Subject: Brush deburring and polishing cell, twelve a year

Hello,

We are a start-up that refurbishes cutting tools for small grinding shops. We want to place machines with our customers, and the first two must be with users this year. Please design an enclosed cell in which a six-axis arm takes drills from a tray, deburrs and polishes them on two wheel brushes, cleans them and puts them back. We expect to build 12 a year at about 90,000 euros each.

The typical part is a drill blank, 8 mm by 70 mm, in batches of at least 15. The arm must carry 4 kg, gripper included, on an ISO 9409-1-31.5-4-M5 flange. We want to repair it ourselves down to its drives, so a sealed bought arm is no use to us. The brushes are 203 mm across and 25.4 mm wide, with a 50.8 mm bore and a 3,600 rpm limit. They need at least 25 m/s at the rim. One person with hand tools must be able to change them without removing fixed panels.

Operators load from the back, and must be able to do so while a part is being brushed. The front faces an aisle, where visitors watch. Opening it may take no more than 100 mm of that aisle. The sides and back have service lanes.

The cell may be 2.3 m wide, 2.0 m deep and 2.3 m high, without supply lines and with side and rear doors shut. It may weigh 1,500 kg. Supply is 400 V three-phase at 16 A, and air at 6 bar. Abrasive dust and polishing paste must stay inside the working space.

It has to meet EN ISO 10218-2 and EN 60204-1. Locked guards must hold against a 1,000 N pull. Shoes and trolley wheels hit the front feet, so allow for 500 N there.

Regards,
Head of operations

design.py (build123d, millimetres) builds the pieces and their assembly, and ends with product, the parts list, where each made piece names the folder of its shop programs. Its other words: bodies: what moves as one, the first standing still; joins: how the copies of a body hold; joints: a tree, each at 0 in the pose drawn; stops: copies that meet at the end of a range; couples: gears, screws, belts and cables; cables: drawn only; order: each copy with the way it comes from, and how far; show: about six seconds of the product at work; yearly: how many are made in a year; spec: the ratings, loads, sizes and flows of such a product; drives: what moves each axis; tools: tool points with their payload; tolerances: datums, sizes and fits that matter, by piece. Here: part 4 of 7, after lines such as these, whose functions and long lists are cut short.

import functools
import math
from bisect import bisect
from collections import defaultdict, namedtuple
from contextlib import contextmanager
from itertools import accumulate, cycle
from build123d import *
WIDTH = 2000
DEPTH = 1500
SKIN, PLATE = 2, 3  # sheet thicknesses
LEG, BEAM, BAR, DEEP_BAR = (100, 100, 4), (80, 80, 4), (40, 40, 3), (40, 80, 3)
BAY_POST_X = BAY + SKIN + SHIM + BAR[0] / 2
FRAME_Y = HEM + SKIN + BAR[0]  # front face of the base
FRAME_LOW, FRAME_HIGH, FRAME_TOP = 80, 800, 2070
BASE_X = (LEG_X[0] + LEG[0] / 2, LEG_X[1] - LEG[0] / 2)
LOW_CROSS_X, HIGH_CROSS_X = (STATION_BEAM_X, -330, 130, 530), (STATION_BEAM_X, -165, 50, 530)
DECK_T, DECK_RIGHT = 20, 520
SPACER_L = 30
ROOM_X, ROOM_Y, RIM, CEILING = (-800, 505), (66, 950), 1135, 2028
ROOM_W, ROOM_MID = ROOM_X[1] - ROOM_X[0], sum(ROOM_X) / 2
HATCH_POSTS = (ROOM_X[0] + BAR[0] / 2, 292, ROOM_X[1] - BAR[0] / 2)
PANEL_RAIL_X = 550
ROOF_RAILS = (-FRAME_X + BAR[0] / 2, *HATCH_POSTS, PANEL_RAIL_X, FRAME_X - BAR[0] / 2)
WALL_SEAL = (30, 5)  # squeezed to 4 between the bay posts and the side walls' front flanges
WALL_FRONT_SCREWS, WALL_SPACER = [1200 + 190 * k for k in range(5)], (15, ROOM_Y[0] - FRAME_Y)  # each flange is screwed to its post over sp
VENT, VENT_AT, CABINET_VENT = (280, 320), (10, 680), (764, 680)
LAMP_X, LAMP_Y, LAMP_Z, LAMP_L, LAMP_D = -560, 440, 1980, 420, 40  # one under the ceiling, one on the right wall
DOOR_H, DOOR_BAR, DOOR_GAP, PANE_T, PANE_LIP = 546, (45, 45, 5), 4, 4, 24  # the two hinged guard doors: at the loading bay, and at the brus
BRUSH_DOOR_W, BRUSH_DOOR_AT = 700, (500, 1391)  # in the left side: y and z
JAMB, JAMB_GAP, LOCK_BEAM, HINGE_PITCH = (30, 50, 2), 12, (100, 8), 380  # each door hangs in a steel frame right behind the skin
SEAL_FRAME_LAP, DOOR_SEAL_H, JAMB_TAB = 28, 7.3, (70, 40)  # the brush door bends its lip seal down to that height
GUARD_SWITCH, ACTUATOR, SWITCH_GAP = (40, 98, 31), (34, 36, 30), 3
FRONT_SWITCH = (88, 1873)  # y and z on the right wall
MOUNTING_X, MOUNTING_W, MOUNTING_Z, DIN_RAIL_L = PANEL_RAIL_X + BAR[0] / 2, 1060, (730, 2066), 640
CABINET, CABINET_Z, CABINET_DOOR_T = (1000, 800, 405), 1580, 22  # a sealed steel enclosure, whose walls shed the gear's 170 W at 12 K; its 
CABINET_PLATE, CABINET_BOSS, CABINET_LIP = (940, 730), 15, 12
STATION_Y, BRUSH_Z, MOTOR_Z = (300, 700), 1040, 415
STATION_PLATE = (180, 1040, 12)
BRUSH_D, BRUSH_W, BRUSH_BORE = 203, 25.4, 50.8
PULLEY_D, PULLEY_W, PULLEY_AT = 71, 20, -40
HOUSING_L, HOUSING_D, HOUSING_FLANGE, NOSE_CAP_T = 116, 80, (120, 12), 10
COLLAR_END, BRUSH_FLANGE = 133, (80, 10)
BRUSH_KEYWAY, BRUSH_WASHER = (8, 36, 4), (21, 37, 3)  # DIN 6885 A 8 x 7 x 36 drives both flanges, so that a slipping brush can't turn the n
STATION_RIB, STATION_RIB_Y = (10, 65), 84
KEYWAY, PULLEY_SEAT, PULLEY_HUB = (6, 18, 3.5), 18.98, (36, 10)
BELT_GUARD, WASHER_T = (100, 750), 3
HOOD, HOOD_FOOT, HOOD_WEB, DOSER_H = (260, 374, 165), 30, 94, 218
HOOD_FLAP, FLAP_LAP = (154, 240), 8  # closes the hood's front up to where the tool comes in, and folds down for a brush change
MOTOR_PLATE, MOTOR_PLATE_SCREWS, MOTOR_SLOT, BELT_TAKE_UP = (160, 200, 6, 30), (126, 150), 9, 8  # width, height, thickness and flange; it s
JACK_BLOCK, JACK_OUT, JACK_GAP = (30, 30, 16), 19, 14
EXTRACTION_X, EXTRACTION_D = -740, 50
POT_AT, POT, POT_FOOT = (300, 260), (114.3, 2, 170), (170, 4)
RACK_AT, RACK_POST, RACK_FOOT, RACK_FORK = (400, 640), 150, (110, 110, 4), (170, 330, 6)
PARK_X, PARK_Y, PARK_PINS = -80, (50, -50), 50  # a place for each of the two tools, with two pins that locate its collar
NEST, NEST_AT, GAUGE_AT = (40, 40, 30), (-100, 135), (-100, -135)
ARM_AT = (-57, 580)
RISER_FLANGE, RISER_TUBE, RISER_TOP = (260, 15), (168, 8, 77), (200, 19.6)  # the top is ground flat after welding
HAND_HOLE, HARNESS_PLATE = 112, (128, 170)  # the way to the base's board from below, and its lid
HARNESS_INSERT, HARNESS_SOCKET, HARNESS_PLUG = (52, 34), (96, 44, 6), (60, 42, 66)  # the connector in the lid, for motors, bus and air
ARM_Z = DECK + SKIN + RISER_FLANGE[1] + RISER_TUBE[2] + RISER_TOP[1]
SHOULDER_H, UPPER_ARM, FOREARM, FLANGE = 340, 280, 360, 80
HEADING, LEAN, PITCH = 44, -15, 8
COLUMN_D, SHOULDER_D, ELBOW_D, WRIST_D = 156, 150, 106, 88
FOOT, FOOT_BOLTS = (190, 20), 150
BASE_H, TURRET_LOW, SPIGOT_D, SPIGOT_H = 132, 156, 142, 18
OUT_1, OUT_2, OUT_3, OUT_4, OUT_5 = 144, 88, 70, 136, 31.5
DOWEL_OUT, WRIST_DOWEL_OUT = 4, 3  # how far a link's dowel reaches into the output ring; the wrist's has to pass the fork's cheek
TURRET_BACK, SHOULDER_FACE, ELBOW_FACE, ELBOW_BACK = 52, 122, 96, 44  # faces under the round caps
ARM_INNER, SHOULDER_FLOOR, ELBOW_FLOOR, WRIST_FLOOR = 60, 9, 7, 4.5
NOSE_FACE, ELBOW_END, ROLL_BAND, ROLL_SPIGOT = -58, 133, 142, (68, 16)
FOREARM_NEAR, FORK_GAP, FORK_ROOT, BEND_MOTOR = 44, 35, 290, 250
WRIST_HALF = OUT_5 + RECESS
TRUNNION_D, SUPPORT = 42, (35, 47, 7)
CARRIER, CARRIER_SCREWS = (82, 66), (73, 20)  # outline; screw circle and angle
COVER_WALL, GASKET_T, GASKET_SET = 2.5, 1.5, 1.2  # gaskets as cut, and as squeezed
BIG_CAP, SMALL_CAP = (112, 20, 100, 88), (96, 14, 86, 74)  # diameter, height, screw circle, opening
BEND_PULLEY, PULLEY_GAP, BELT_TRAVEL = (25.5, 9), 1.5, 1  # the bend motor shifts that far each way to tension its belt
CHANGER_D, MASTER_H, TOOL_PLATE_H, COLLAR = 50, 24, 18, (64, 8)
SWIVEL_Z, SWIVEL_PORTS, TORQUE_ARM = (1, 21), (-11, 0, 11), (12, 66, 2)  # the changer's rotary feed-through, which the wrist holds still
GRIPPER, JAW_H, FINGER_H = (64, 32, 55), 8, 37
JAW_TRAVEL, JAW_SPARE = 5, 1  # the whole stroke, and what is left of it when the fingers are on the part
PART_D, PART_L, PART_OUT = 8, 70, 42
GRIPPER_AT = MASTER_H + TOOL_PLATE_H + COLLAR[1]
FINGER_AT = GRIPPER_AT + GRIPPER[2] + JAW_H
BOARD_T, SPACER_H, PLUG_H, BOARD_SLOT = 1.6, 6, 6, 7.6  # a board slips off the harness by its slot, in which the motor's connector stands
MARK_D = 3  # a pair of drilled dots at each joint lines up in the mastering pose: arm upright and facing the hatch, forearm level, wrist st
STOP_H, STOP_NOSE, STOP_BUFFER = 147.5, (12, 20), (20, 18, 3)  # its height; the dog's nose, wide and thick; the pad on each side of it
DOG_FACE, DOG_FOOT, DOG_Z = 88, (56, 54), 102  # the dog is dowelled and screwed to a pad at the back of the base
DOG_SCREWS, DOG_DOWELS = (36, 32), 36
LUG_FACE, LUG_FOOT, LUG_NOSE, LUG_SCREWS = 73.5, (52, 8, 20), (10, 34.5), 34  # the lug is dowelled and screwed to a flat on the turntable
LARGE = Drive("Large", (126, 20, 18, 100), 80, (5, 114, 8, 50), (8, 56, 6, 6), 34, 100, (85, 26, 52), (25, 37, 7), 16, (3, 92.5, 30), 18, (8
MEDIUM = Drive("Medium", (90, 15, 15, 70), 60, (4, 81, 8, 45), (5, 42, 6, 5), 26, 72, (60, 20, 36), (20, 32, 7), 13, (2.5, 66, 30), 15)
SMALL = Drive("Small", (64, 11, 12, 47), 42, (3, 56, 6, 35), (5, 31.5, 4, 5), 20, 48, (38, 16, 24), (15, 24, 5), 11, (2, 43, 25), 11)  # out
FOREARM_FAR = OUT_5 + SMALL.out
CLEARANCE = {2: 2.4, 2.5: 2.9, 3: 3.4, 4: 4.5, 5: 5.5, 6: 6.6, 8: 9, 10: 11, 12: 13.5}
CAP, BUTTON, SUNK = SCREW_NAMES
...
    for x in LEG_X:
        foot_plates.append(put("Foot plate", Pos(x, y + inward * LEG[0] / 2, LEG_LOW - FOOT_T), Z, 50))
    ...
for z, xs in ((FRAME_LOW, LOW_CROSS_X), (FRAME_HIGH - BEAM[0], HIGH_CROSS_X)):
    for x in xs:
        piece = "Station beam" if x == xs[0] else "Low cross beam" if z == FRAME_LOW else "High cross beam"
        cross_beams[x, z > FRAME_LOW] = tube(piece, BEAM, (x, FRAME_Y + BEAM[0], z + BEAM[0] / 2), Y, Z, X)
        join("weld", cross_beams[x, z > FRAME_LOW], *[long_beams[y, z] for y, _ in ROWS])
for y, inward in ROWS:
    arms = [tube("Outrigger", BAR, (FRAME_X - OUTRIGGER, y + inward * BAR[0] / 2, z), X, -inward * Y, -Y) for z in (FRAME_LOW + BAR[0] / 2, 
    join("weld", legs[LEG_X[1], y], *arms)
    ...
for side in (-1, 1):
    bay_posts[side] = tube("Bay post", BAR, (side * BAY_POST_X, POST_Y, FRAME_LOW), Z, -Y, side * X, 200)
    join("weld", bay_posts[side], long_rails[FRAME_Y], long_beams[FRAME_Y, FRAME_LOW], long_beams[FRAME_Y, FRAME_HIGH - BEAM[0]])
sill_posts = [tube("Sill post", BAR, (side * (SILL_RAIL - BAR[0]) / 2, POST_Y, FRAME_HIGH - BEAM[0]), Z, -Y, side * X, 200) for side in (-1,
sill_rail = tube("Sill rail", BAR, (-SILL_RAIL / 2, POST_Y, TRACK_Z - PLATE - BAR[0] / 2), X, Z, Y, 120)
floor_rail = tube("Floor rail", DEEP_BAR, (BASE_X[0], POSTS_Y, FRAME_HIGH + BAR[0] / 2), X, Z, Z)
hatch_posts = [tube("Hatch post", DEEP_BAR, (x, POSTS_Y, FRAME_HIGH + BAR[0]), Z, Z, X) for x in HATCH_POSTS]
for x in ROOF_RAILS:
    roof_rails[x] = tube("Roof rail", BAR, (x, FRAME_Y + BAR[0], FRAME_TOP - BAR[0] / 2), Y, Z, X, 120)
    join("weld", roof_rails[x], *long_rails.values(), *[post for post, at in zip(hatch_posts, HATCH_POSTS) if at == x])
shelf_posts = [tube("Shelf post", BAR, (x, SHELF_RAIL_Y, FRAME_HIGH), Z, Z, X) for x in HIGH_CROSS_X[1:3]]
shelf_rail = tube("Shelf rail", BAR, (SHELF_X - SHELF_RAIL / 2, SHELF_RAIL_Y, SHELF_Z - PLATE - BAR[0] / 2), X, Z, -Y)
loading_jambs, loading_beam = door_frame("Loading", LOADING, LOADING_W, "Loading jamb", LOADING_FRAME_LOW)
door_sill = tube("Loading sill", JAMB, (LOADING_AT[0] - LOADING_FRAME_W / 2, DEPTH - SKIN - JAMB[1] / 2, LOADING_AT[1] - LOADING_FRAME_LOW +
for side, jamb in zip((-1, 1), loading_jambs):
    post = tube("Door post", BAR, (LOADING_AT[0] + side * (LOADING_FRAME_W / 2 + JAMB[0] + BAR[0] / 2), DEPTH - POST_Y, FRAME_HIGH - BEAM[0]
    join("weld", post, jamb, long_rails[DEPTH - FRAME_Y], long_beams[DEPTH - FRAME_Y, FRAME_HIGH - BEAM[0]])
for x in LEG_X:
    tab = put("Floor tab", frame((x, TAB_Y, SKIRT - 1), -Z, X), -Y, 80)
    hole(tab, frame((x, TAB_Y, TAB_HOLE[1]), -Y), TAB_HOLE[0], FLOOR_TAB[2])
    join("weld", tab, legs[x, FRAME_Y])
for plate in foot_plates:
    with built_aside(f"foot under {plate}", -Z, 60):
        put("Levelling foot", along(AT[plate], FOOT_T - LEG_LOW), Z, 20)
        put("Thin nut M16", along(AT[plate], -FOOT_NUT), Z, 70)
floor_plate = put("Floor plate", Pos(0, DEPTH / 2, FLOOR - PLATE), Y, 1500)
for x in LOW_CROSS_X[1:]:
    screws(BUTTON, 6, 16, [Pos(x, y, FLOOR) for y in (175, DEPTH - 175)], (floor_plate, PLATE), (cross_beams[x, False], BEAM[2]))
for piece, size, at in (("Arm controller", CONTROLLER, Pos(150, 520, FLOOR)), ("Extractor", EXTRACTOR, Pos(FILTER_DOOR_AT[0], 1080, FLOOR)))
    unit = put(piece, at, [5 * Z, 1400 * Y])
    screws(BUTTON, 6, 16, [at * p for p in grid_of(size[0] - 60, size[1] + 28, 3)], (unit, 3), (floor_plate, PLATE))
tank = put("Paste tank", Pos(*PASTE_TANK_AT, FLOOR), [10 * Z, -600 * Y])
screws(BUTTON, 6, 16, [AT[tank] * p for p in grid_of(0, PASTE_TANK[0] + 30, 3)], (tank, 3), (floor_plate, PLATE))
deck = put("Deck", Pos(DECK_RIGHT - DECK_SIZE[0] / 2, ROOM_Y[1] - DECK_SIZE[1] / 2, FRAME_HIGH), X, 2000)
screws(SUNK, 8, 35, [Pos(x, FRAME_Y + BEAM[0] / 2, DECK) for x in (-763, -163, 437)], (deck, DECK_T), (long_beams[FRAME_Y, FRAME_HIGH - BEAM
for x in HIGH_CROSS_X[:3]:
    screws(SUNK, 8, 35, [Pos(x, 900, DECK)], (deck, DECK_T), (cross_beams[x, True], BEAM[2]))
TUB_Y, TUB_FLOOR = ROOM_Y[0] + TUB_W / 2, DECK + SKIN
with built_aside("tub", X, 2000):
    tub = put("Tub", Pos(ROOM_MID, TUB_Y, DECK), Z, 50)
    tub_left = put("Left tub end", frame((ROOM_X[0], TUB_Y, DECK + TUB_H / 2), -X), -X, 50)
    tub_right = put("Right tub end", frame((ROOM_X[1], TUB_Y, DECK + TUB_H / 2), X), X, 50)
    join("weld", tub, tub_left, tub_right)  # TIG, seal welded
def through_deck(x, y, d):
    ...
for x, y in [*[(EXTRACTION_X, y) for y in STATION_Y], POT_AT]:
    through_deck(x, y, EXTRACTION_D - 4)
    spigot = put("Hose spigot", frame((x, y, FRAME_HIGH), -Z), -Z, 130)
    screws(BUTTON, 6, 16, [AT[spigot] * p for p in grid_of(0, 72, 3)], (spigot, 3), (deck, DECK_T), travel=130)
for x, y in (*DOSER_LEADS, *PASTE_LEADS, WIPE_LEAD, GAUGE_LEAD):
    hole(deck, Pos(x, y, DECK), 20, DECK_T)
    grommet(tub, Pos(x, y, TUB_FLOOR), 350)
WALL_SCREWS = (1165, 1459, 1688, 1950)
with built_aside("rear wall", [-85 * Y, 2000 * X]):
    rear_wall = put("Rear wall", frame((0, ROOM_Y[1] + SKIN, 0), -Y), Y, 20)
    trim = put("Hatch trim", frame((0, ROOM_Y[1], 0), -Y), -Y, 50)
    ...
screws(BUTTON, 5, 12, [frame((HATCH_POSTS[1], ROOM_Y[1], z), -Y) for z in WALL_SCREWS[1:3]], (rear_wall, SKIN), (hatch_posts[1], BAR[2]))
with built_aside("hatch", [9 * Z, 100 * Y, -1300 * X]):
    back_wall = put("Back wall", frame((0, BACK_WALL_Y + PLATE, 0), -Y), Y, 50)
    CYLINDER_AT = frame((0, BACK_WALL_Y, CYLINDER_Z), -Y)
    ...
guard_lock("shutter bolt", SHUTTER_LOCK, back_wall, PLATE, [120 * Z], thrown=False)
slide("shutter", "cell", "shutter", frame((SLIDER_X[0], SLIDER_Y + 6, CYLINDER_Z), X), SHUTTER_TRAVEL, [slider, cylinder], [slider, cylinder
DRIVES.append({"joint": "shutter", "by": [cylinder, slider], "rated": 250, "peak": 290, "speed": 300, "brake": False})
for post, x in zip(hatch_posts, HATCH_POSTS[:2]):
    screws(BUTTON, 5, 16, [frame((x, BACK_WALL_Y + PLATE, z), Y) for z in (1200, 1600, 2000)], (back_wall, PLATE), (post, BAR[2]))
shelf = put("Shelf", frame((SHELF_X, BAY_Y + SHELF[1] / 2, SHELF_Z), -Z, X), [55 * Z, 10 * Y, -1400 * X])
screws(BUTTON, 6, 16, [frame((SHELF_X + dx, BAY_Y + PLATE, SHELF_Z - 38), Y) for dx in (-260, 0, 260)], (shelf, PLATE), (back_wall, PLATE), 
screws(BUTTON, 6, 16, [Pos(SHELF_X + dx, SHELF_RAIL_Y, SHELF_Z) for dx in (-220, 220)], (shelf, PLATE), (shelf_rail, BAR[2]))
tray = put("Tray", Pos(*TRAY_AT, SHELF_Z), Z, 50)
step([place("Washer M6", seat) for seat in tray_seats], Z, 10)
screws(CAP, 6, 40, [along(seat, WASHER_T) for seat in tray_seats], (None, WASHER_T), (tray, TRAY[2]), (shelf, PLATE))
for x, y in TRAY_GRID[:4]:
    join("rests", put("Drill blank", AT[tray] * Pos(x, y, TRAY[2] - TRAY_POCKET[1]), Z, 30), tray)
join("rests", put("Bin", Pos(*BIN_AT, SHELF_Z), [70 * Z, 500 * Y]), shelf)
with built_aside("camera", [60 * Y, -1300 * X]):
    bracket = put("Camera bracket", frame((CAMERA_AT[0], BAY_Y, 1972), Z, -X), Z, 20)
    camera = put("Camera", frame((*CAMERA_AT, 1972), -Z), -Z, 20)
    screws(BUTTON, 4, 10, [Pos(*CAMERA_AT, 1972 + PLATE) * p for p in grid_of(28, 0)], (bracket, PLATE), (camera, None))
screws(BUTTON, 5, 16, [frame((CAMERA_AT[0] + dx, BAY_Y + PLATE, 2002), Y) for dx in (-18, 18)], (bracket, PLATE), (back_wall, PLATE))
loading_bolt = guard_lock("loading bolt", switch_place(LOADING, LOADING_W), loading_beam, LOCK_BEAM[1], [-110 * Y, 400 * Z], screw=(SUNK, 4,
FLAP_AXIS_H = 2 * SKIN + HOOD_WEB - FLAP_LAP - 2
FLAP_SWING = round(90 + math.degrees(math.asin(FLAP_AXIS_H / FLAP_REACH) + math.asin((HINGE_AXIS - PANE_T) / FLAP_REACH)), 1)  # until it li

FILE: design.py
for number, y in enumerate(STATION_Y, 1):
    shaft_body, motor_body = f"spindle {number}", f"brush motor {number}"
    at, motor_at = frame((BASE_X[0], y, BRUSH_Z), X, Y), frame((BASE_X[0], y, MOTOR_Z), X, Y)
    with built_aside(f"station {number}", -X, 400):
        plate = put("Station plate", frame((BASE_X[0], y, STATION_MIDDLE), X, Y), -X, 20)
        hole(plate, at, 60.3, STATION_PLATE[2])
        for dy in (-STATION_RIB_Y, STATION_RIB_Y):  # stitch welded; they lift the station's first mode well above the spindle's 50 Hz
            join("weld", put("Station rib", frame((BASE_X[0] - STATION_PLATE[2] - STATION_RIB[1] / 2, y + dy, FRAME_LOW + 10), Z, Y), -X, 20), plate)
        with built_aside(f"spindle cartridge {number}", X, 60):
            housing = put("Spindle housing", at, X, 20)
            with built_aside(f"spindle shaft {number}", X, 170):
                shaft = put("Spindle shaft", at, X, 20, shaft_body)
                rings = [bearing("7205", along(at, NOSE_SEAT + k * NOSE_BEARING[2]), -X, 160, shaft_body, "cell") for k in (1, 0)]
                put("Locknut", along(at, NOSE_SEAT - 7), -X, 130, shaft_body)
                rings.append(bearing("6204", at, -X, 60, shaft_body, "cell"))
                join("press", shaft, *[inner for inner, _ in rings])
            with built_aside(f"nose cap {number}", X, 100):
                cap = put("Nose cap", along(at, HOUSING_L), X, 20)
                join("press", put("Shaft seal", along(at, HOUSING_L + 3), X, 20), cap)
            screws(CAP, 5, 20, [at * p for p in ring_of(66, 4, 45, HOUSING_L + NOSE_CAP_T)], (cap, NOSE_CAP_T), (housing, None))
        screws(CAP, 8, 25, [at * p for p in ring_of(100, 4, 45, HOUSING_FLANGE[1])], (housing, HOUSING_FLANGE[1]), (plate, STATION_PLATE[2]))
        jack_at = motor_at * frame((0, MOTOR_PLATE[1] / 2 + JACK_GAP, JACK_BLOCK[1] / 2), Y, X)
        jack = put("Jack block", jack_at, X, 20)
        join("weld", jack, plate)
        with built_aside(f"motor {number}", X, 60):
            motor_case, motor_rotor = place("Brush motor", along(motor_at, MOTOR_PLATE[2])), place("Motor rotor", along(motor_at, MOTOR_PLATE[2]), motor_body)
            step([motor_case, motor_rotor], X, 20)
            motor_plate = put("Motor plate", motor_at, -X, 60)
            screws(SUNK, 6, 16, [motor_at * p * Rot(180, 0, 0) for p in ring_of(100, 4, 45)], (motor_plate, MOTOR_PLATE[2]), (motor_case, None))
        motor_seats = [motor_at * p * Rot(180, 0, 0) for p in grid_of(*MOTOR_PLATE_SCREWS, -STATION_PLATE[2])]  # outside the belt guard
        step([place("Washer M6", seat) for seat in motor_seats], -X, 10)
        screws(CAP, 6, 25, [along(seat, WASHER_T) for seat in motor_seats], (None, WASHER_T + STATION_PLATE[2]), (motor_plate, MOTOR_PLATE[2]))
        tip = motor_at * frame((0, MOTOR_PLATE[1] / 2, JACK_OUT), Y, X)  # the jack screw pushes the motor down to tension the belt
        hole(jack, along(tip, JACK_GAP + JACK_BLOCK[2]), 8, JACK_BLOCK[2], "tap", JACK_BLOCK[2])
        SCREWS["Cap screw M8x50"] = f"{CAP} M8x50"
        with built_aside(f"jack screw {number}", Z, 40):
            put("Cap screw M8x50", along(tip, 50), Z, 20)
            put("Nut M8", along(tip, JACK_GAP + JACK_BLOCK[2]), -Z, 40)
        put("Key", at, Y, 10, shaft_body)
        pulleys = [put("Pulley", along(p, PULLEY_AT), -X, 40, on) for p, on in ((at, shaft_body), (motor_at, motor_body))]
        for pulley, on in zip(pulleys, (shaft_body, motor_body)):
            on_hub = AT[pulley] * frame((0, PULLEY_HUB[0] / 2, PULLEY_W + 4), Y)
            hole(pulley, on_hub, 4, 9, "tap", 9)
            put("Set screw", along(on_hub, (PULLEY_SEAT - PULLEY_HUB[0]) / 2 + 8), way_of(on_hub), 30, on)
        belt = place("Spindle belt", along(frame(motor_at.position, X, Z), PULLEY_AT + 3.5))
        STEPS[-1].append({"put": [belt], "in_place": "wound"})  # an endless belt, laid over the pulleys with the motor slid up
        guard_at = frame((BASE_X[0] - STATION_PLATE[2] - SPACER_L - SKIN, y, (MOTOR_Z + BRUSH_Z) / 2), X, Y)
        step([place("Spacer", guard_at * p) for p in grid_of(0, 400, SKIN)], -X, 20)
        guard = put("Belt guard", guard_at, -X, 50)
        screws(BUTTON, 6, 40, [guard_at * p * Rot(180, 0, 0) for p in grid_of(0, 400)], (guard, SKIN), (None, SPACER_L), (plate, STATION_PLATE[2]))
    for high, z in ((False, FRAME_LOW + BEAM[0] / 2), (True, FRAME_HIGH - BEAM[0] / 2)):
        screws(CAP, 8, 30, [frame((BASE_X[0] - STATION_PLATE[2], y + dy, z + dz), -X) for dy in (-65, 65) for dz in (-22, 22)], (plate, STATION_PLATE[2]), (cross_beams[LOW_CROSS_X[0], high], BEAM[2]))
    hole(tub_left, frame((ROOM_X[0], y, BRUSH_Z), X), HOUSING_D + 8, SKIN)
    put("Spindle grommet", frame((ROOM_X[0], y, BRUSH_Z), X), X, 120)
    brush_at = COLLAR_END + BRUSH_FLANGE[1]
    put("Brush key", at, [10 * Y, 100 * X], body=shaft_body)
    put("Brush flange", along(at, COLLAR_END), X, 90, shaft_body)
    put("Brush", along(at, brush_at), X, 90, shaft_body)
    put("Brush flange", along(at, brush_at + BRUSH_W + BRUSH_FLANGE[1]) * Rot(180, 0, 0), X, 70, shaft_body)
    put("Washer M20", along(at, brush_at + BRUSH_W + BRUSH_FLANGE[1]), X, 45, shaft_body)
    put("Lock nut M20", along(at, brush_at + BRUSH_W + BRUSH_FLANGE[1] + BRUSH_WASHER[2]), X, 45, shaft_body)  # both brushes turn the way that tightens it
    hood_x = ROOM_X[0] + HOOD[2] + 1
    with built_aside(f"hood {number}", [3 * Z, 200 * X]):
        hood = put("Hood", frame((hood_x, y, TUB_FLOOR + 2 * SKIN + HOOD[1] / 2), -X, -Y), X, 20)
        doser = put("Paste doser", frame((EXTRACTION_X, y + HOOD[0] / 2, TUB_FLOOR + DOSER_H), Y, -X), Y, 60)
        hole(hood, AT[doser] * Pos(0, 52), 20, SKIN)
        screws(BUTTON, 5, 10, [AT[doser] * p * Rot(180, 0, 0) for p in grid_of(20, 0, -SKIN)], (hood, SKIN), (doser, None))
    screws(BUTTON, 6, 16, [Pos(hood_x + 17, y + dy, TUB_FLOOR + SKIN) for dy in (-90, 90)], (hood, SKIN), (tub, SKIN), (deck, DECK_T))
    flap_at = frame((hood_x, y, TUB_FLOOR + FLAP_AXIS_H + 2 + HOOD_FLAP[0] / 2), X, Z)
    flap = put("Hood flap", flap_at, X, 20, f"flap {number}")
    hang(f"flap {number}", flap_at, HOOD_FLAP[0], 100, FLAP_SWING, [(hood, SKIN)], [(flap, PANE_T)], 8)
    STOPS += [{"joint": f"flap {number}", "at": end, "between": [flap, other]} for end, other in ((0, hood), (FLAP_SWING, tub))]
    hinge(f"brush {number}", "cell", shaft_body, along(at, NOSE_SEAT))
    hinge(motor_body, "cell", motor_body, along(motor_at, 15))
    COUPLES.append({"follows": motor_body, "drive": f"brush {number}", "between": pulleys[::-1], "belt": belt})
    DRIVES.append({"joint": f"brush {number}", "by": [motor_case, motor_rotor], "rated": 5, "peak": 7.5, "speed": 18000, "brake": False})


# The arm
def motor(s, at, name, on, housing_piece=None):
    """Frameless motor, brake and encoder in their housing; gives housing, stator, rotor and shaft."""
    out, spins, size = way_of(at), f"{name} rotor", s.name
    MOTORS[name] = (s, at, on)
    ball = {25: "6805", 20: "6804", 15: "6802"}[s.shaft]
    housing = put(housing_piece or f"{size} motor housing", at, out, 20, on)
    stator = put(f"{size} stator", at, -out, 50, on)
    with built_aside(f"{name} rotor", -out, 100):
        shaft = put(f"{size} rotor shaft", at, out, 20, spins)
        rotor = put(f"{size} rotor", at, out, 80, spins)
        front = bearing(ball, along(at, -s.wall), out, 40, spins, on)
        rear = bearing(ball, along(at, s.cap_z - s.bearing_w), -out, 50, spins, on)
    cap = put(f"{size} motor cap", along(at, s.cap_z), -out, 50, on)
    leads_at = at * Pos(-s.lead_r, 0, s.brake_z)
    hole(cap, along(leads_at, s.wall + 1.5), s.lead_d + 1, s.wall + 1.5)
    bush = put("Short lead bush" if s is SMALL else "Lead bush", leads_at, -out, 15, on)
    brake, hub = place(f"{size} brake", along(at, s.brake_z), on), place(f"{size} brake disc", along(at, s.brake_z), spins)
    step([brake, hub], -out, 40)
    screws(CAP, s.tie_m, s.tie_length, [at * p * Rot(180, 0, 0) for p in ring_of(s.tie_circle, 3, 30, s.spacer_z)], (brake, s.brake_h), (cap, s.wall), (housing, None), body=on)
    connector = [place(piece, at * Pos(-s.socket_r, 0, s.spacer_z) * Rot(180, 0, 0), on) for piece in ("Motor socket", "Motor plug")]
    step(connector, -out, 20)
    join("glue", brake, connector[0])
    magnet = put(f"{size} encoder ring", at, -out, 20, spins)
    spacer = put(f"{size} board spacer", along(at, s.board_z), -out, 20, on)
    board = put(f"{size} encoder board", along(at, s.board_z) * Rot(180, 0, 0), -out, 20, on)
    screws(CAP, s.tie_m, 12, [at * p * Rot(180, 0, 0) for p in ring_of(s.board_circle, 3, 0, s.board_z - BOARD_T)], (board, BOARD_T), (spacer, SPACER_H), (brake, None), body=on)
    hole(brake, leads_at, s.lead_d, s.brake_h)
    join("glue", housing, stator, front[1])
    join("glue", cap, rear[1], bush)
    join("glue", shaft, rotor, magnet, hub)
    join("press", shaft, front[0], rear[0])
    return housing, stator, rotor, shaft


def reducer(s, at, name, on, moves, spins, shaft):
    """Strain wave gear with its crossed roller bearing and seal; gives the fixed pieces and the output ring, which has a hole for the link's dowel."""
    parts = [place(f"{s.name} {piece}", at, owner) for piece, owner in (("fixed race", on), ("circular spline", on), ("output ring", moves), ("flexspline", moves), ("lip seal", moves), ("wave generator", spins))]
    step(parts, way_of(at), 40)
    join("glue", shaft, parts[5])  # the flat drives it; retaining compound takes out the play
    COUPLES.append({"follows": spins, "drive": name, "ratio": -RATIOS[name], "between": [parts[5], parts[3]], "unit": True})
    hinge(spins, on, spins, along(at, -s.wall / 2))
    hole(parts[2], at * Pos(s.out_circle / 2, 0, s.out), s.dowel, 6, "ream")
    return parts[0], parts[1], parts[2]


def fixing_seats(s, at):
    return [at * p for p in ring_of(s.fix_circle, s.fix_count, 180 / s.fix_count, s.out - 2.5 - s.fix_m)]


def cartridge(s, at, name, on, moves, link, wall, hollow=True):
    """A whole drive, built on the bench and screwed into a link; at is its output face."""
    at = along(at, -s.out)
    with built_aside(f"{name} drive", way_of(at), 130):
        housing, stator, rotor, shaft = motor(s, at, name, on)
        race, spline, output = reducer(s, at, name, on, moves, f"{name} rotor", shaft)
        screws(SUNK, 3, 16, [at * p * Rot(180, 0, 0) for p in ring_of(s.fix_circle, 2, 0, -s.wall)], (housing, s.wall), (spline, s.spline), body=on)  # they hold it together on the bench
        if hollow:
            join("glue", put(f"{s.name} cable tube", at, way_of(at), 130, moves), output)
    screws(CAP, s.fix_m, s.fix_length, fixing_seats(s, at), (race, s.race_h - s.fix_m - 0.5), (spline, s.spline), (housing, s.wall), (link, wall), body=on)
    DRIVES.append({"joint": name, "by": [stator, rotor], **RATINGS[name], "brake": True})
    return output


def press_dowel(s, at, link, moves, out=DOWEL_OUT):
    """A link takes its dowel on the bench, over an anvil, which spares the reducer's bearing; at is the output face."""
    join("press", put(f"Dowel {s.dowel}x10", at * Pos(s.out_circle / 2, 0, -out), -way_of(at), 12, moves), link)


def bolt_on(s, at, output, link, floor, length, moves, kind=CAP):
    """Screws and dowel hole between a link and an output ring; at is the output face."""
    hole(link, at * Pos(s.out_circle / 2, 0, floor), s.dowel, floor, "ream")
    screws(kind, s.out_m, length, [at * p for p in ring_of(s.out_circle, s.out_count, 180 / s.out_count, floor)], (link, floor), (output, s.out - s.spline - 1), body=moves)


def clock(link, hub, at, d, length, moves):
    """A dowel, pressed into a hub's shoulder at that place, turns the link right as it slips on its spigot."""
    hole(hub, at, d, length / 2, "ream")
    hole(link, at * Rot(180, 0, 0), d, length / 2 + 1.5, "ream")
    join("press", put(f"Dowel {d}x{length}", along(at, -length / 2), way_of(at), 12, moves), hub)


def screw_on(link, hub, m, length, seats, walls, moves):
    """Radial screws draw a link's rim tight on its spigot, and their cones leave it no backlash; with them out, it lifts off by hand."""
    for seat in seats:
        hole(link, seat, CLEARANCE[m], walls[0] + 0.5, "sunk", m)
    screws(SUNK, m, length, seats, (link, walls[0]), (hub, walls[1]), body=moves)


def marks(*places, depth=1.5):
    for copy, at in places:
        hole(copy, at, MARK_D, depth)


def cover_screws(m, length, places, cover, gasket, link, wall, on):
    """The places lie on the link's face."""
    for at in places:
        hole(gasket, along(at, GASKET_T), CLEARANCE[m], GASKET_T)
    screws(BUTTON, m, length, [along(at, GASKET_SET + CAP_SEAT) for at in places], (cover, CAP_SEAT), (None, GASKET_SET), (link, wall), body=on)


def round_cap(size, at, link, wall, on):
    which = "Big" if size == BIG_CAP else "Small"
    gasket = put(f"{which} gasket", at, way_of(at), 20, on)
    cap = put(f"{which} cap", along(at, GASKET_SET), way_of(at), 30, on)
    cover_screws(4, 12, [at * p for p in ring_of(size[2], 4, 45)], cap, gasket, link, wall, on)


def tool(at, jaws, on, shut=0):
    """Changer plate, collar, gripper and fingers; at is the arm's flange. Without a part the spring shuts the jaws further."""
    out = way_of(at)
    plate = put("Changer plate", along(at, MASTER_H), -out, 20, on)
    collar = put("Tool collar", along(at, MASTER_H + TOOL_PLATE_H), out, 20, on)
    for p in grid_of(0, PARK_PINS, GRIPPER_AT):
        hole(collar, at * p, 5.2, COLLAR[1])
    gripper = place("Gripper", along(at, GRIPPER_AT), on)
    sides = [along(at, FINGER_AT) * Rot(0, 0, 180 * k) * Pos(-shut, 0) for k in (0, 1)]
    slides = [place("Jaw", side, jaw) for side, jaw in zip(sides, jaws)]
    step([gripper, *slides], out, 20)
    screws(CAP, 4, 25, [along(at, GRIPPER_AT + 12) * Pos(15 * k, 11.5 * k) for k in (1, -1)], (gripper, 12), (collar, COLLAR[1]), (plate, None), body=on)
    fingers = []
    for side, jaw, sliding in zip(sides, jaws, slides):
        fingers.append(put("Finger", side, out, 20, jaw))
        screws(CAP, 3, 12, [side * Pos(x, 0, FINGER_FOOT[1]) for x in (16.5, 22.5)], (fingers[-1], FINGER_FOOT[1]), (sliding, None), body=jaw)
    return plate, collar, gripper, slides, fingers


RATIOS = {"base": 100, "shoulder": 100, "elbow": 100, "roll": 80, "bend": 80, "flange": 50}  # the small reducers share one outside and one line of the parts list, in two ratios
# Top speeds are short peaks at reduced torque: 4700, 5500 and 6000 rpm at the motors, within the reducers' 4800, 5600 and 7300
RATINGS = {name: {"rated": rated, "peak": peak, "speed": speed} for name, rated, peak, speed in (
    ("base", 130, 330, 280), ("shoulder", 130, 330, 280), ("elbow", 65, 150, 330), ("roll", 16, 40, 450), ("bend", 16, 40, 450), ("flange", 10, 25, 720))}
F0 = Pos(*ARM_AT, ARM_Z)
F1 = F0 * Pos(0, 0, SHOULDER_H) * Rot(0, 0, HEADING)
F2 = F1 * Rot(0, LEAN, 0)
F3 = F2 * Pos(0, 0, UPPER_ARM) * Rot(0, -PITCH - LEAN, 0)
F5 = F3 * Pos(FOREARM, 0, 0) * Rot(0, 90 + PITCH, 0) * Rot(0, 90, 0)  # z along the tool
F6 = along(F5, FLANGE)
AXIS_1, AXIS_2, AXIS_3 = along(F0, OUT_1), F1 * along(NEAR, OUT_2), F3 * along(NEAR, OUT_3)
AXIS_4, AXIS_5 = F3 * along(FORWARD, OUT_4), F3 * Pos(FOREARM, 0, 0) * along(NEAR, -OUT_5)

with built_aside("riser", [330 * Z, -1200 * Y]):
    riser_flange = put("Riser flange", Pos(*ARM_AT, TUB_FLOOR), Z, 20)
    riser_tube = put("Riser tube", Pos(*ARM_AT, TUB_FLOOR + RISER_FLANGE[1]), Z, 20)
    riser_top = put("Riser top", along(F0, -RISER_TOP[1]), Z, 20)
    join("weld", riser_tube, riser_flange, riser_top)
hole(riser_flange, along(AT[riser_flange], RISER_FLANGE[1]), HAND_HOLE, RISER_FLANGE[1])
hole(riser_top, F0, HAND_HOLE, RISER_TOP[1])
through_deck(*ARM_AT, HAND_HOLE)
screws(CAP, 12, 35, [AT[riser_flange] * p for p in ring_of(RISER_FLANGE[0] - 36, 4, 0, RISER_FLANGE[1])], (riser_flange, RISER_FLANGE[1]), (tub, SKIN), (deck, DECK_T))
FOOT_DOWELS = [F0 * Pos(k * (FOOT_BOLTS / 2 + 8), k * 48) for k in (1, -1)]
for at in FOOT_DOWELS:
    hole(riser_top, at, 8, RISER_TOP[1], "ream")
    join("press", put("Dowel 8x20", along(at, -12), Z, 20), riser_top)

with built_aside("arm", [230 * Z, -1400 * Y]):
    base = put("Base", F0, Z, 20)
    for at in FOOT_DOWELS:
        hole(base, along(at, FOOT[1] + 1), 8, FOOT[1] + 1, "ream")
    output = cartridge(LARGE, AXIS_1, "base", "cell", "turret", base, 14)
    with built_aside("turntable", Z, 30):
        turntable = put("Turntable", AXIS_1 * Rot(0, 0, HEADING), Z, 30, "turret")
        press_dowel(LARGE, AXIS_1, turntable, "turret")
    bolt_on(LARGE, AXIS_1, output, turntable, SHOULDER_FLOOR, 25, "turret")
    put("Harness grommet", along(AXIS_1, SHOULDER_FLOOR), Z, 20, "turret")
    with built_aside("stop dog", Y, 30):
        dog = put("Stop dog", F0 * DOG_SEAT * Rot(0, 0, 180), Y, 20)
        for side in (-1, 1):
            join("glue", put("Stop buffer", F0 * frame((side * STOP_NOSE[0] / 2, DOG_FACE + STOP_NOSE[1] / 2, STOP_H), side * X), side * X, 10), dog)
    for y, wall in ((DOG_SCREWS[1] / 2, 22), (-DOG_SCREWS[1] / 2, None)):  # the lower two end in the ring that carries the drive
        screws(CAP, 8, 35, [AT[dog] * Pos(0, y) * p for p in grid_of(DOG_SCREWS[0], 0, STOP_NOSE[1])], (dog, STOP_NOSE[1]), (base, wall))
    for at in [AT[dog] * p for p in grid_of(0, DOG_DOWELS)]:  # they take the shear; their holes are reamed through both pieces, screwed together
        hole(dog, along(at, STOP_NOSE[1]), 10, STOP_NOSE[1], "ream")
        hole(base, at, 10, 13.5, "ream")
        join("press", put("Dowel 10x30", along(at, -12), Y, 40), base)
    turret = place("Turret", F1, "turret")
    clock(turret, turntable, F1 * Pos((SPIGOT_D + COLUMN_D) / 4, 0, -NECK), 4, 10, "turret")
    step([turret], Z, 40)
    screw_on(turret, turntable, 5, 20, [F1 * p * FORWARD for p in ring_of(COLUMN_D, 12, 15, SPIGOT_H / 2 - NECK)], ((COLUMN_D - SPIGOT_D) / 2, None), "turret")

    output = cartridge(LARGE, AXIS_2, "shoulder", "turret", "upper arm", turret, 14)
    round_cap(BIG_CAP, F1 * along(FAR, TURRET_BACK), turret, 10, "turret")
    with built_aside("upper arm", way_of(AXIS_2), 50):
        upper_arm = put("Upper arm", F2, way_of(AXIS_2), 50, "upper arm")
        press_dowel(LARGE, AXIS_2, upper_arm, "upper arm")
        press_dowel(MEDIUM, AXIS_3, upper_arm, "upper arm")
    bolt_on(LARGE, AXIS_2, output, upper_arm, SHOULDER_FLOOR, 25, "upper arm")
    round_cap(BIG_CAP, F2 * along(NEAR, SHOULDER_FACE), upper_arm, 8, "upper arm")
    marks((turret, F1 * Pos(-SHOULDER_D / 2, 9 - ARM_INNER) * BACKWARD), (upper_arm, F2 * Pos(0.5 - SHOULDER_D / 2, -7 - ARM_INNER) * BACKWARD))

    with built_aside("elbow", -way_of(AXIS_3), 50):
        elbow = put("Elbow", F3, Z, 20, "elbow")
        elbow_output = cartridge(MEDIUM, AXIS_3, "elbow", "elbow", "upper arm", elbow, 13)
        output = cartridge(SMALL, AXIS_4, "roll", "elbow", "forearm", elbow, 13)
        with built_aside("roll hub", way_of(AXIS_4), 30):
            roll_hub = put("Roll hub", AXIS_4, way_of(AXIS_4), 30, "forearm")
            press_dowel(SMALL, AXIS_4, roll_hub, "forearm")
        bolt_on(SMALL, AXIS_4, output, roll_hub, ROLL_BAND - OUT_4, 16, "forearm")
        put("Roll grommet", along(AXIS_4, ROLL_BAND - OUT_4), way_of(AXIS_4), 20, "forearm")
        NOSE_AT = F3 * NOSE_FLAT
        valve = put("Gripper valve", NOSE_AT * Pos(0, 36), way_of(NOSE_AT), 40, "elbow")
        screws(CAP, 3, 20, [AT[valve] * p for p in grid_of(30, 0, 15)], (valve, 15), (elbow, 8), body="elbow")
        gasket = put("Nose gasket", NOSE_AT, way_of(NOSE_AT), 40, "elbow")
        nose = put("Nose cover", F3 * Pos(-GASKET_SET, 0), way_of(NOSE_AT), 60, "elbow")
        cover_screws(4, 12, [F3 * p for p in NOSE_SCREWS], nose, gasket, elbow, 8, "elbow")
        for (piece, m), at in zip((("Bulkhead union", 9), ("Bulkhead union", 9), ("Sensor socket", 5)), AIR_PORTS):
            hole(elbow, F3 * at, m, 7, "tap", 7)
            put(piece, F3 * at, way_of(F3), 10, "elbow")
        round_cap(SMALL_CAP, F3 * along(FAR, ELBOW_BACK), elbow, 9, "elbow")
    bolt_on(MEDIUM, AXIS_3, elbow_output, upper_arm, ELBOW_FLOOR, 16, "upper arm")
    round_cap(SMALL_CAP, F2 * along(ELBOW_HUB, ELBOW_FACE), upper_arm, 8, "upper arm")
    marks((elbow, F3 * Pos(0, 8 - ARM_INNER, ELBOW_D / 2)), (upper_arm, F2 * Pos(0, -6 - ARM_INNER, UPPER_ARM + ELBOW_D / 2)))
    marks((elbow, F3 * Pos(ELBOW_END - 5, 0, 42)), (roll_hub, F3 * Pos(ROLL_BAND - 3.5, 0, 40)))

    forearm = place("Forearm", F3, "forearm")
    clock(forearm, roll_hub, F3 * Pos(ROLL_BAND, 0, -(ROLL_SPIGOT[0] + 80) / 4) * FORWARD, 3, 8, "forearm")
    step([forearm], way_of(AXIS_4), 40)
    screw_on(forearm, roll_hub, 4, 12, [AXIS_4 * p * FORWARD for p in ring_of(80, 6, 0, ROLL_BAND - OUT_4 + ROLL_SPIGOT[1] / 2)], ((80 - ROLL_SPIGOT[0]) / 2, 7.4), "forearm")
    hole(forearm, F3 * HOLDER_AT, 4, 8, "tap", 8)
    put("Hose holder", F3 * HOLDER_AT, way_of(F3, Y), 10, "forearm")
    far, gear_at, motor_at = -way_of(AXIS_5), along(AXIS_5, -SMALL.out), F3 * along(BEND_MOTOR_AT, SMALL.wall)
    with built_aside("wrist", way_of(AXIS_4), 120):
        wrist = put("Wrist", F5, way_of(AXIS_4), 120, "wrist")
        press_dowel(SMALL, AXIS_5, wrist, "wrist", WRIST_DOWEL_OUT)
    with built_aside("bend gear", far, 50):
        carrier = put("Bend carrier", gear_at, far, 20, "forearm")
        with built_aside("bend shaft", -far, 30):
            bend_shaft = put("Bend shaft", gear_at, far, 20, "bend input")
            rings = bearing("6802", along(gear_at, -SMALL.bearing_w), far, 30, "bend input", "forearm")
        join("press", bend_shaft, rings[0])
        join("glue", carrier, rings[1])
        race, spline, output = reducer(SMALL, gear_at, "bend", "forearm", "wrist", "bend input", bend_shaft)
        screws(CAP, 3, 25, fixing_seats(SMALL, gear_at), (race, SMALL.race_h - 3.5), (spline, SMALL.spline), (carrier, SMALL.wall), body="forearm")
        rings = bearing("685", along(gear_at, BEND_TAIL_AT), -far, 15, "bend input", "wrist")
        join("press", bend_shaft, rings[0])
        join("glue", output, rings[1])
    seats = [F3 * BEND_AT * p for angle in (1, -1) for p in ring_of(CARRIER_SCREWS[0], 2, angle * CARRIER_SCREWS[1], SMALL.wall)]
    screws(BUTTON, 3, 12, seats, (carrier, SMALL.wall), (forearm, None), body="forearm")
    bolt_on(SMALL, AXIS_5, output, wrist, WRIST_FLOOR, 12, "wrist", BUTTON)
    marks((forearm, F3 * Pos(FOREARM - 2, 40, 46)), (wrist, F5 * Pos(-34, 28, -2) * BACKWARD), depth=2.5)
    trunnion = put("Trunnion", F5 * along(NEAR, WRIST_HALF), -far, 30, "wrist")
    join("press", trunnion, wrist, bearing("61807", F3 * along(SUPPORT_AT, -SUPPORT[2]), -far, 20, "wrist", "forearm")[0])
    with built_aside("bend motor", far, 70):
        housing, stator, rotor, shaft = motor(SMALL, motor_at, "bend", "forearm", "Bend motor housing")
    seats = [motor_at * p for angle in (60, 120) for p in ring_of(SMALL.fix_circle, 2, angle)]
    for seat in seats:
        hole(housing, seat, 3 + 2 * BELT_TRAVEL, SMALL.wall)
    step([place("Washer M3", seat, "forearm") for seat in seats], far, 10)
    screws(CAP, 3, 12, [along(seat, 0.5) for seat in seats], (None, 0.5 + SMALL.wall), (forearm, None), body="forearm")
    pulleys = [put(piece, F3 * along(p, SMALL.wall + PULLEY_GAP), far, 20, on) for piece, p, on in (("Bend pulley", BEND_MOTOR_AT, "bend rotor"), ("Plain pulley", BEND_AT, "bend input"))]
    join("glue", pulleys[0], shaft)
    join("glue", pulleys[1], bend_shaft)
    belt = place("Bend belt", F3 * along(BEND_MOTOR_AT, SMALL.wall + PULLEY_GAP + 1.5), "forearm")
    STEPS[-1].append({"put": [belt], "in_place": "wound"})  # an endless belt, hooked over the motor's pulley and slid on to the plain one with the motor set forward
    hinge("bend rotor", "forearm", "bend rotor", along(motor_at, -SMALL.wall / 2))
    COUPLES.append({"follows": "bend rotor", "drive": "bend input", "between": pulleys, "belt": belt})
    DRIVES.append({"joint": "bend", "by": [stator, rotor], **RATINGS["bend"], "brake": True})

    output = cartridge(SMALL, F6 * Rot(0, 0, 180), "flange", "wrist", "flange", wrist, None, hollow=False)
    for name, at, covers in (("Belt gasket", F3 * along(FAR, FOREARM_FAR), {"Belt cover": BELT_COVER}), ("Side gasket", F3 * along(NEAR, FOREARM_NEAR), {"Side cover": SIDE_COVER, "Wrist cover": WRIST_COVER})):
        gasket = put(name, at, way_of(at), 30, "forearm")
        for piece, size in covers.items():
            cover = put(piece, along(at, GASKET_SET), way_of(at), 30, "forearm")
            cover_screws(3, 10, [at * Pos(x, y) for x, y in size[4]], cover, gasket, forearm, None, "forearm")
            if size == BELT_COVER:
                screws(BUTTON, 3, 20, [AT[cover] * along(COVER_END_SCREW, CAP_SEAT)], (cover, CAP_SEAT), (carrier, SMALL.wall), (forearm, None), body="forearm")
    with built_aside("changer", -Z, 20):
        master, swivel = place("Changer master", F6, "flange"), place("Swivel ring", F6, "wrist")
        step([master, swivel], -Z, 20)
        press_dowel(SMALL, F6 * Rot(0, 0, 180), master, "flange")
    bolt_on(SMALL, F6 * Rot(0, 0, 180), output, master, MASTER_H - 6, 25, "flange")
    TOOL_PORTS = [F6 * frame((x, SMALL.d / 2 + 4, sum(SWIVEL_Z) / 2), Y) for x in SWIVEL_PORTS]
    for piece, at in zip(("Push fitting", "Push fitting", "Sensor socket"), TOOL_PORTS):
        hole(swivel, at, 5, 6, "tap", 6)
        put(piece, at, way_of(at), 10, "wrist")
    beside_nose = F5 * Pos(-SMALL.d / 2, 0)
    torque_arm = put("Torque arm", along(beside_nose, 31.5 + TORQUE_ARM[1] / 2) * frame((0, 0, 0), -X, -Y), -way_of(F5, X), 20, "wrist")
    for holder, heights in ((wrist, (36, 43)), (swivel, (FLANGE + sum(SWIVEL_Z) / 2,))):
        screws(BUTTON, 3, 6, [along(along(beside_nose, z) * BACKWARD, TORQUE_ARM[2]) for z in heights], (torque_arm, TORQUE_ARM[2]), (holder, None), body="wrist")
    marks((swivel, F6 * Pos(SMALL.d / 2, 0, SWIVEL_Z[1] - 4) * FORWARD), (master, F6 * Pos(CHANGER_D / 2, 0, MASTER_H - 2) * FORWARD), depth=0.8)
    with built_aside("tool", -Z, 20):
        plate, collar, gripper, jaws, fingers = tool(F6, ("jaw 1", "jaw 2"), "flange")
    join("snap", master, plate)  # balls, locked by a spring and released by air
    blank = put("Drill blank", along(F6, FINGER_AT + FINGER_H + PART_OUT - PART_L), -Z, 40, "flange")
for p in grid_of(FOOT_BOLTS, FOOT_BOLTS, FOOT[1] - 1):
    screws(CAP, 12, 35, [F0 * p], (base, FOOT[1] - 1), (riser_top, RISER_TOP[1]), travel=222)
behind, lug_at = F1 * Pos(0, 0, -SHOULDER_H), AT[turntable] * LUG_SEAT.at
lug_way = [40 * way_of(lug_at), 200 * Z, -1400 * Y]  # over the tub's rim
hole(turntable, lug_at, 8, 14, "ream")
join("press", put("Dowel 8x20", along(lug_at, -12), lug_way, body="turret"), turntable)
lug = put("Stop lug", along(behind, STOP_H + 8 - LUG_FOOT[2]) * Pos(-LUG_FACE, 0) * Rot(0, 0, 90), lug_way, body="turret")
hole(lug, lug_at * Rot(180, 0, 0), 8, 10.5, "ream")
screws(SUNK, 6, 20, [along(behind, STOP_H) * Pos(-LUG_FACE - LUG_FOOT[1], side * LUG_SCREWS / 2) * BACKWARD for side in (-1, 1)], (lug, LUG_FOOT[1]), (turntable, None), body="turret", path=lug_way)
marks((base, F0 * Pos(0, -COLUMN_D / 2, BASE_H - 6) * NEAR), (lug, along(behind, STOP_H - 7) * Pos(-LUG_FACE - LUG_NOSE[1], 0) * BACKWARD))
with built_aside("harness plate", -Z, 130):
    lid = put("Harness plate", frame((*ARM_AT, FRAME_HIGH), -Z), Z, 20)
    at = along(AT[lid], SKIN)
    socket = put("Harness socket", at, -Z, 20)
    screws(BUTTON, 4, 16, [at * p for p in grid_of(HARNESS_SOCKET[0] - 10, HARNESS_SOCKET[1] - 12, HARNESS_SOCKET[2])], (socket, HARNESS_SOCKET[2]), (lid, SKIN))
screws(BUTTON, 6, 16, [AT[lid] * p for p in grid_of(0, HARNESS_PLATE[1] - 26, SKIN)], (lid, SKIN), (deck, DECK_T), travel=130)
plug = put("Harness plug", along(at, HARNESS_SOCKET[2]), -Z, 130)
screws(CAP, 4, 25, [at * p for p in grid_of(HARNESS_PLUG[0] + 12, 0, HARNESS_SOCKET[2] + 20)], (plug, 20), (socket, HARNESS_SOCKET[2]), travel=130)

ELBOW_BENT, WRIST_BENT = 90 - PITCH - LEAN, 90 + PITCH
hinge("base", "cell", "turret", AXIS_1, (-170 + 90 - HEADING, 170 + 90 - HEADING))
hinge("shoulder", "turret", "upper arm", AXIS_2 * Rot(180, 0, 0), (-120 - LEAN, 120 - LEAN))
hinge("elbow", "upper arm", "elbow", AXIS_3 * Rot(180, 0, 0), (-140 - ELBOW_BENT, 140 - ELBOW_BENT))
hinge("roll", "elbow", "forearm", AXIS_4, (-190, 190))
hinge("bend", "forearm", "wrist", AXIS_5 * Rot(180, 0, 0), (-120 - WRIST_BENT, 120 - WRIST_BENT))
hinge("flange", "wrist", "flange", F6, (-360, 360))
for number, (jaw, finger) in enumerate(zip(jaws, fingers), 1):  # one piston and wedge move both jaws; each is listed with a drive of its own
    slide(f"jaw {number}", "flange", f"jaw {number}", AT[jaw] * Pos(14, 0, -12) * FORWARD, JAW_TRAVEL - JAW_SPARE, [finger, blank], [jaw, gripper])
    DRIVES.append({"joint": f"jaw {number}", "by": [gripper, jaw], "rated": 120, "peak": 140, "speed": 50, "brake": False})

# Cleaning pot and tool rack
with built_aside("cleaning pot", Z, 330):
    pot_foot = put("Pot foot", Pos(*POT_AT, TUB_FLOOR), Z, 20)
    pot = put("Pot", Pos(*POT_AT, TUB_FLOOR + POT_FOOT[1]), Z, 20)
    join("weld", pot, pot_foot)
    wipe = put("Air wipe", along(AT[pot], POT[2]), Z, 30)
    screws(BUTTON, 4, 8, [AT[wipe] * p * FORWARD for p in ring_of(POT[0], 3, 60, -8)], (pot, POT[1] + 0.25), (wipe, 6))
hole(pot_foot, AT[pot], EXTRACTION_D - 4, POT_FOOT[1])
screws(BUTTON, 6, 16, [AT[pot] * p for p in ring_of(POT_FOOT[0] - 20, 3)], (pot_foot, POT_FOOT[1]), (tub, SKIN), (deck, DECK_T))
with built_aside("rack", Z, 330):
    rack_foot = put("Rack foot", Pos(*RACK_AT, TUB_FLOOR), Z, 20)
    rack_post = tube("Rack post", BAR, (*RACK_AT, TUB_FLOOR + RACK_FOOT[2]), Z, Z)
    fork = put("Rack fork", along(AT[rack_post], RACK_POST), Z, 20)
    join("weld", rack_post, rack_foot, fork)
    FORK_TOP = along(AT[fork], RACK_FORK[2])
    nest = put("Nest", FORK_TOP * Pos(*NEST_AT), Z, 20)
    hole(nest, along(AT[nest], NEST[2]), PART_D + 0.2, NEST[2])
    screws(CAP, 4, 35, [AT[nest] * Pos(12 * k, 12 * k, NEST[2]) for k in (1, -1)], (nest, NEST[2]), (fork, RACK_FORK[2]))
    hole(fork, FORK_TOP * Pos(*GAUGE_AT), 12, RACK_FORK[2], "tap", RACK_FORK[2])
    put("Length gauge", FORK_TOP * Pos(*GAUGE_AT), Z, 40)
    for at in [FORK_TOP * Pos(PARK_X, y) * p for y in PARK_Y for p in grid_of(0, PARK_PINS)]:
        hole(fork, at, 5, RACK_FORK[2], "ream")
        join("press", put("Dowel 5x10", along(at, -RACK_FORK[2]), Z, 20), fork)
screws(BUTTON, 6, 16, [AT[rack_post] * Pos(42, y) for y in (-40, 40)], (rack_foot, RACK_FOOT[2]), (tub, SKIN), (deck, DECK_T))
PARKED = FORK_TOP * Pos(PARK_X, PARK_Y[0], GRIPPER_AT) * DOWN
with built_aside("spare tool", Z, 330):
    join("rests", tool(PARKED, ("cell", "cell"), "cell", JAW_SPARE)[1], fork)

# Ceiling, side walls and what hangs on them
ROOM_MID_Y, ROOM_MID_Z = sum(ROOM_Y) / 2, (RIM + CEILING) / 2
CEILING_AT, ROOF_AT = (ROOM_MID, ROOM_MID_Y), (0, DEPTH / 2)
ceiling = put("Ceiling", Pos(*CEILING_AT, CEILING), X, 2000)
SPACER_SEATS = {side: [frame((side * BAY_POST_X, FRAME_Y, z), Y) for z in WALL_FRONT_SCREWS] for side in (-1, 1)}
for side, seats in SPACER_SEATS.items():
    wall_seal = put("Wall seal", Pos(side * BAY_POST_X, FRAME_Y + WALL_SEAL[1] / 2, RIM), Y, 20)
    for seat in seats:
        hole(wall_seal, along(seat, WALL_SEAL[1]), WALL_SPACER[0] + 1, WALL_SEAL[1])
    wall_spacers = [place("Wall spacer", seat) for seat in seats]
    step(wall_spacers, Y, 10)
    join("glue", bay_posts[side], wall_seal, *wall_spacers)
BRUSH_DOOR = frame((-WIDTH / 2, *BRUSH_DOOR_AT), -X, Y)
BRUSH_JAMB_L = FRAME_TOP - BAR[0] - PLATE - BRUSH_DOOR_AT[1] + DOOR_H / 2
WALL_AT, walls = {side: frame((x + side * SKIN, ROOM_MID_Y, ROOM_MID_Z), -side * X, -side * Y) for side, x in zip((-1, 1), ROOM_X)}, {}

with built_aside("left wall", -X, 700):  # a sleeve leads from it to the brush door, which hangs in a frame of its own
    walls[-1] = put("Left wall", WALL_AT[-1], X, 20)
    middle = along(BRUSH_DOOR, -SKIN - JAMB[1] - PLATE - SLEEVE_L / 2)
    sleeve_halves = [put("Sleeve half", middle * Rot(0, 0, turned) * frame((SERVICE[0] / 2 + SKIN, SERVICE[1] / 2 + SKIN, 0), -Y, -Z), -X, 160) for turned in (0, 180)]
    seal_frame = put("Seal frame", along(BRUSH_DOOR, -SKIN - JAMB[1] - PLATE), -X, 20)
    for half in sleeve_halves:
        join("weld", half, walls[-1], seal_frame)
    brush_jambs, brush_beam = door_frame("Brush", BRUSH_DOOR, BRUSH_DOOR_W, "Brush jamb", DOOR_H / 2)
    jamb_tabs = [put("Jamb tab", along(AT[jamb], BRUSH_JAMB_L) * Pos(side * (JAMB_TAB[0] - JAMB[0]) / 2, 3), Z, 20) for side, jamb in zip((-1, 1), brush_jambs)]
    for jamb, tab in zip(brush_jambs, jamb_tabs):
        join("weld", jamb, seal_frame, tab)
    ready(walls[-1], *brush_jambs)
    join("glue", put("Door seal", along(BRUSH_DOOR, -SKIN - JAMB[1]), -X, 70), seal_frame)
    brush_bolt = guard_lock("brush bolt", switch_place(BRUSH_DOOR, BRUSH_DOOR_W), brush_beam, LOCK_BEAM[1], [400 * Z], screw=(SUNK, 4, 16))
for side, tab in zip((-1, 1), jamb_tabs):
    screws(BUTTON, 6, 16, [AT[tab] * Pos(side * (JAMB_TAB[0] / 2 - 15), 0) * Rot(180, 0, 0)], (tab, PLATE), (roof_rails[ROOF_RAILS[0]], BAR[2]))
walls[1] = put("Right wall", WALL_AT[1], X, 700)
for side, x, post in ((-1, HATCH_POSTS[0], hatch_posts[0]), (1, HATCH_POSTS[2], hatch_posts[2])):
    heights, way_in = (WALL_SCREWS, None) if side > 0 else ((1220, *WALL_SCREWS[1:]), [-60 * Y, 400 * X, -1000 * Y])  # on the left, clear of the hood
    screws(BUTTON, 5, 16, [frame((x, ROOM_Y[1] - SKIN, z), -Y) for z in heights], (walls[side], SKIN), (rear_wall, SKIN), (post, BAR[2]), path=way_in)
    screws(BUTTON, 5, 16, [frame((x, y, CEILING - SKIN), -Z) for y in (140, 520, 900)], (walls[side], SKIN), (ceiling, SKIN), (roof_rails[x], BAR[2]))
    screws(BUTTON, 5, 20, [along(seat, WALL_SPACER[1] + SKIN) for seat in SPACER_SEATS[side]], (walls[side], SKIN), (None, WALL_SPACER[1]), (bay_posts[side], BAR[2]))
grille = put("Vent grille", frame((*VENT_AT, CEILING), -Z), -Z, 50)
screws(BUTTON, 4, 12, [AT[grille] * p for p in grid_of(VENT[0] - 20, VENT[1] - 20, SKIN)], (grille, SKIN), (ceiling, SKIN))
LAMPS = [frame((LAMP_X, LAMP_Y, CEILING), -Z, -X), frame((ROOM_X[1], LAMP_Y, LAMP_Z), -X, -Z)]  # y runs toward the cable's end
LAMP_LEAD = Pos(0, LAMP_L / 2 + 35)
for at, sheet in zip(LAMPS, (ceiling, walls[1])):
    grommet(sheet, at * LAMP_LEAD)
    way_in = [70 * way_of(at), -at.position.X / 2 * X, -1000 * Y]
    lamp = put("Lamp", at, way_in)
    screws(BUTTON, 4, 12, [at * p for p in grid_of(58, LAMP_L - 80, 3)], (lamp, 3), (sheet, SKIN), path=way_in)
SWITCH_LEAD, GUN_LEAD = frame((ROOM_X[1], FRONT_SWITCH[0], FRONT_SWITCH[1] + GUARD_SWITCH[1] / 2 + 29), -X), frame((ROOM_X[1], 130, 1180), -X)
for at in (SWITCH_LEAD, GUN_LEAD):
    grommet(walls[1], at)
hook = put("Gun hook", frame((ROOM_X[1], 130, 1420), Z, -Y), -X, 80)
screws(BUTTON, 4, 12, [frame((ROOM_X[1] - PLATE, 130 + dy, 1446), -X) for dy in (-20, 20)], (hook, PLATE), (walls[1], SKIN))
gun = put("Blow gun", Pos(ROOM_X[1] - 42, 130, 1420 + PLATE), Z, 120)
join("rests", gun, hook)

# Switch cabinet behind the right wing
INVERTER, VALVE_TERMINAL = (75, 170, 150), (150, 100, 60)
RAIL_DEVICES = {1840: [("Breaker", (54, 90, 75)), ("Contactor", (45, 85, 95)), ("Contactor", (45, 85, 95)), ("Power supply", (60, 125, 125)), ("Terminal block", (120, 60, 50)), ("Motor breaker", (45, 90, 80)), ("Brake relay", (45, 100, 115))],
                1620: [("Safety controller", (90, 100, 120)), ("Logic controller", (130, 100, 80)), ("Terminal block", (120, 60, 50)), ("Fuse module", (45, 90, 115)), ("Buffer battery", (85, 120, 125))]}
DEVICES = defaultdict(list)
CABINET_AT = frame((MOUNTING_X + PLATE, DEPTH / 2, CABINET_Z), X, Y)
CABINET_LOW, GEAR_X, AIR_UNITS_Z = CABINET_Z - CABINET[1] / 2, SKIN + CABINET_BOSS + PLATE, 920


def on_mounting(y, z, out=0):
    return frame((MOUNTING_X + PLATE + out, y, z), X, Y)


def footed_unit(piece, size, at, sheet):
    DEVICES[piece].append(put(piece, at, X, 40))
    screws(BUTTON, 5, 16, [at * p for p in grid_of(0, size[1] + 28, 3)], (DEVICES[piece][-1], 3), (sheet, PLATE))


with built_aside("mounting plate", [100 * X, -60 * Z, 500 * X]):
    mounting = put("Mounting plate", frame((MOUNTING_X, DEPTH / 2, sum(MOUNTING_Z) / 2), X, Y), -X, 20)
    footed_unit("Valve terminal", VALVE_TERMINAL, on_mounting(800, AIR_UNITS_Z), mounting)
    earth_point(mounting, on_mounting(560, AIR_UNITS_Z), PLATE)
for z, holder, wall in ((FRAME_HIGH - BEAM[0] / 2, cross_beams[HIGH_CROSS_X[3], True], BEAM[2]), (FRAME_TOP - BAR[0] / 2, roof_rails[PANEL_RAIL_X], BAR[2])):
    screws(BUTTON, 6, 16, [on_mounting(DEPTH / 2 + dy, z) for dy in (-480, 0, 480)], (mounting, PLATE), (holder, wall))
CABINET_INLET = CABINET_AT * frame((CABINET[0] / 2 - 60, -CABINET[1] / 2, 110), -Y)
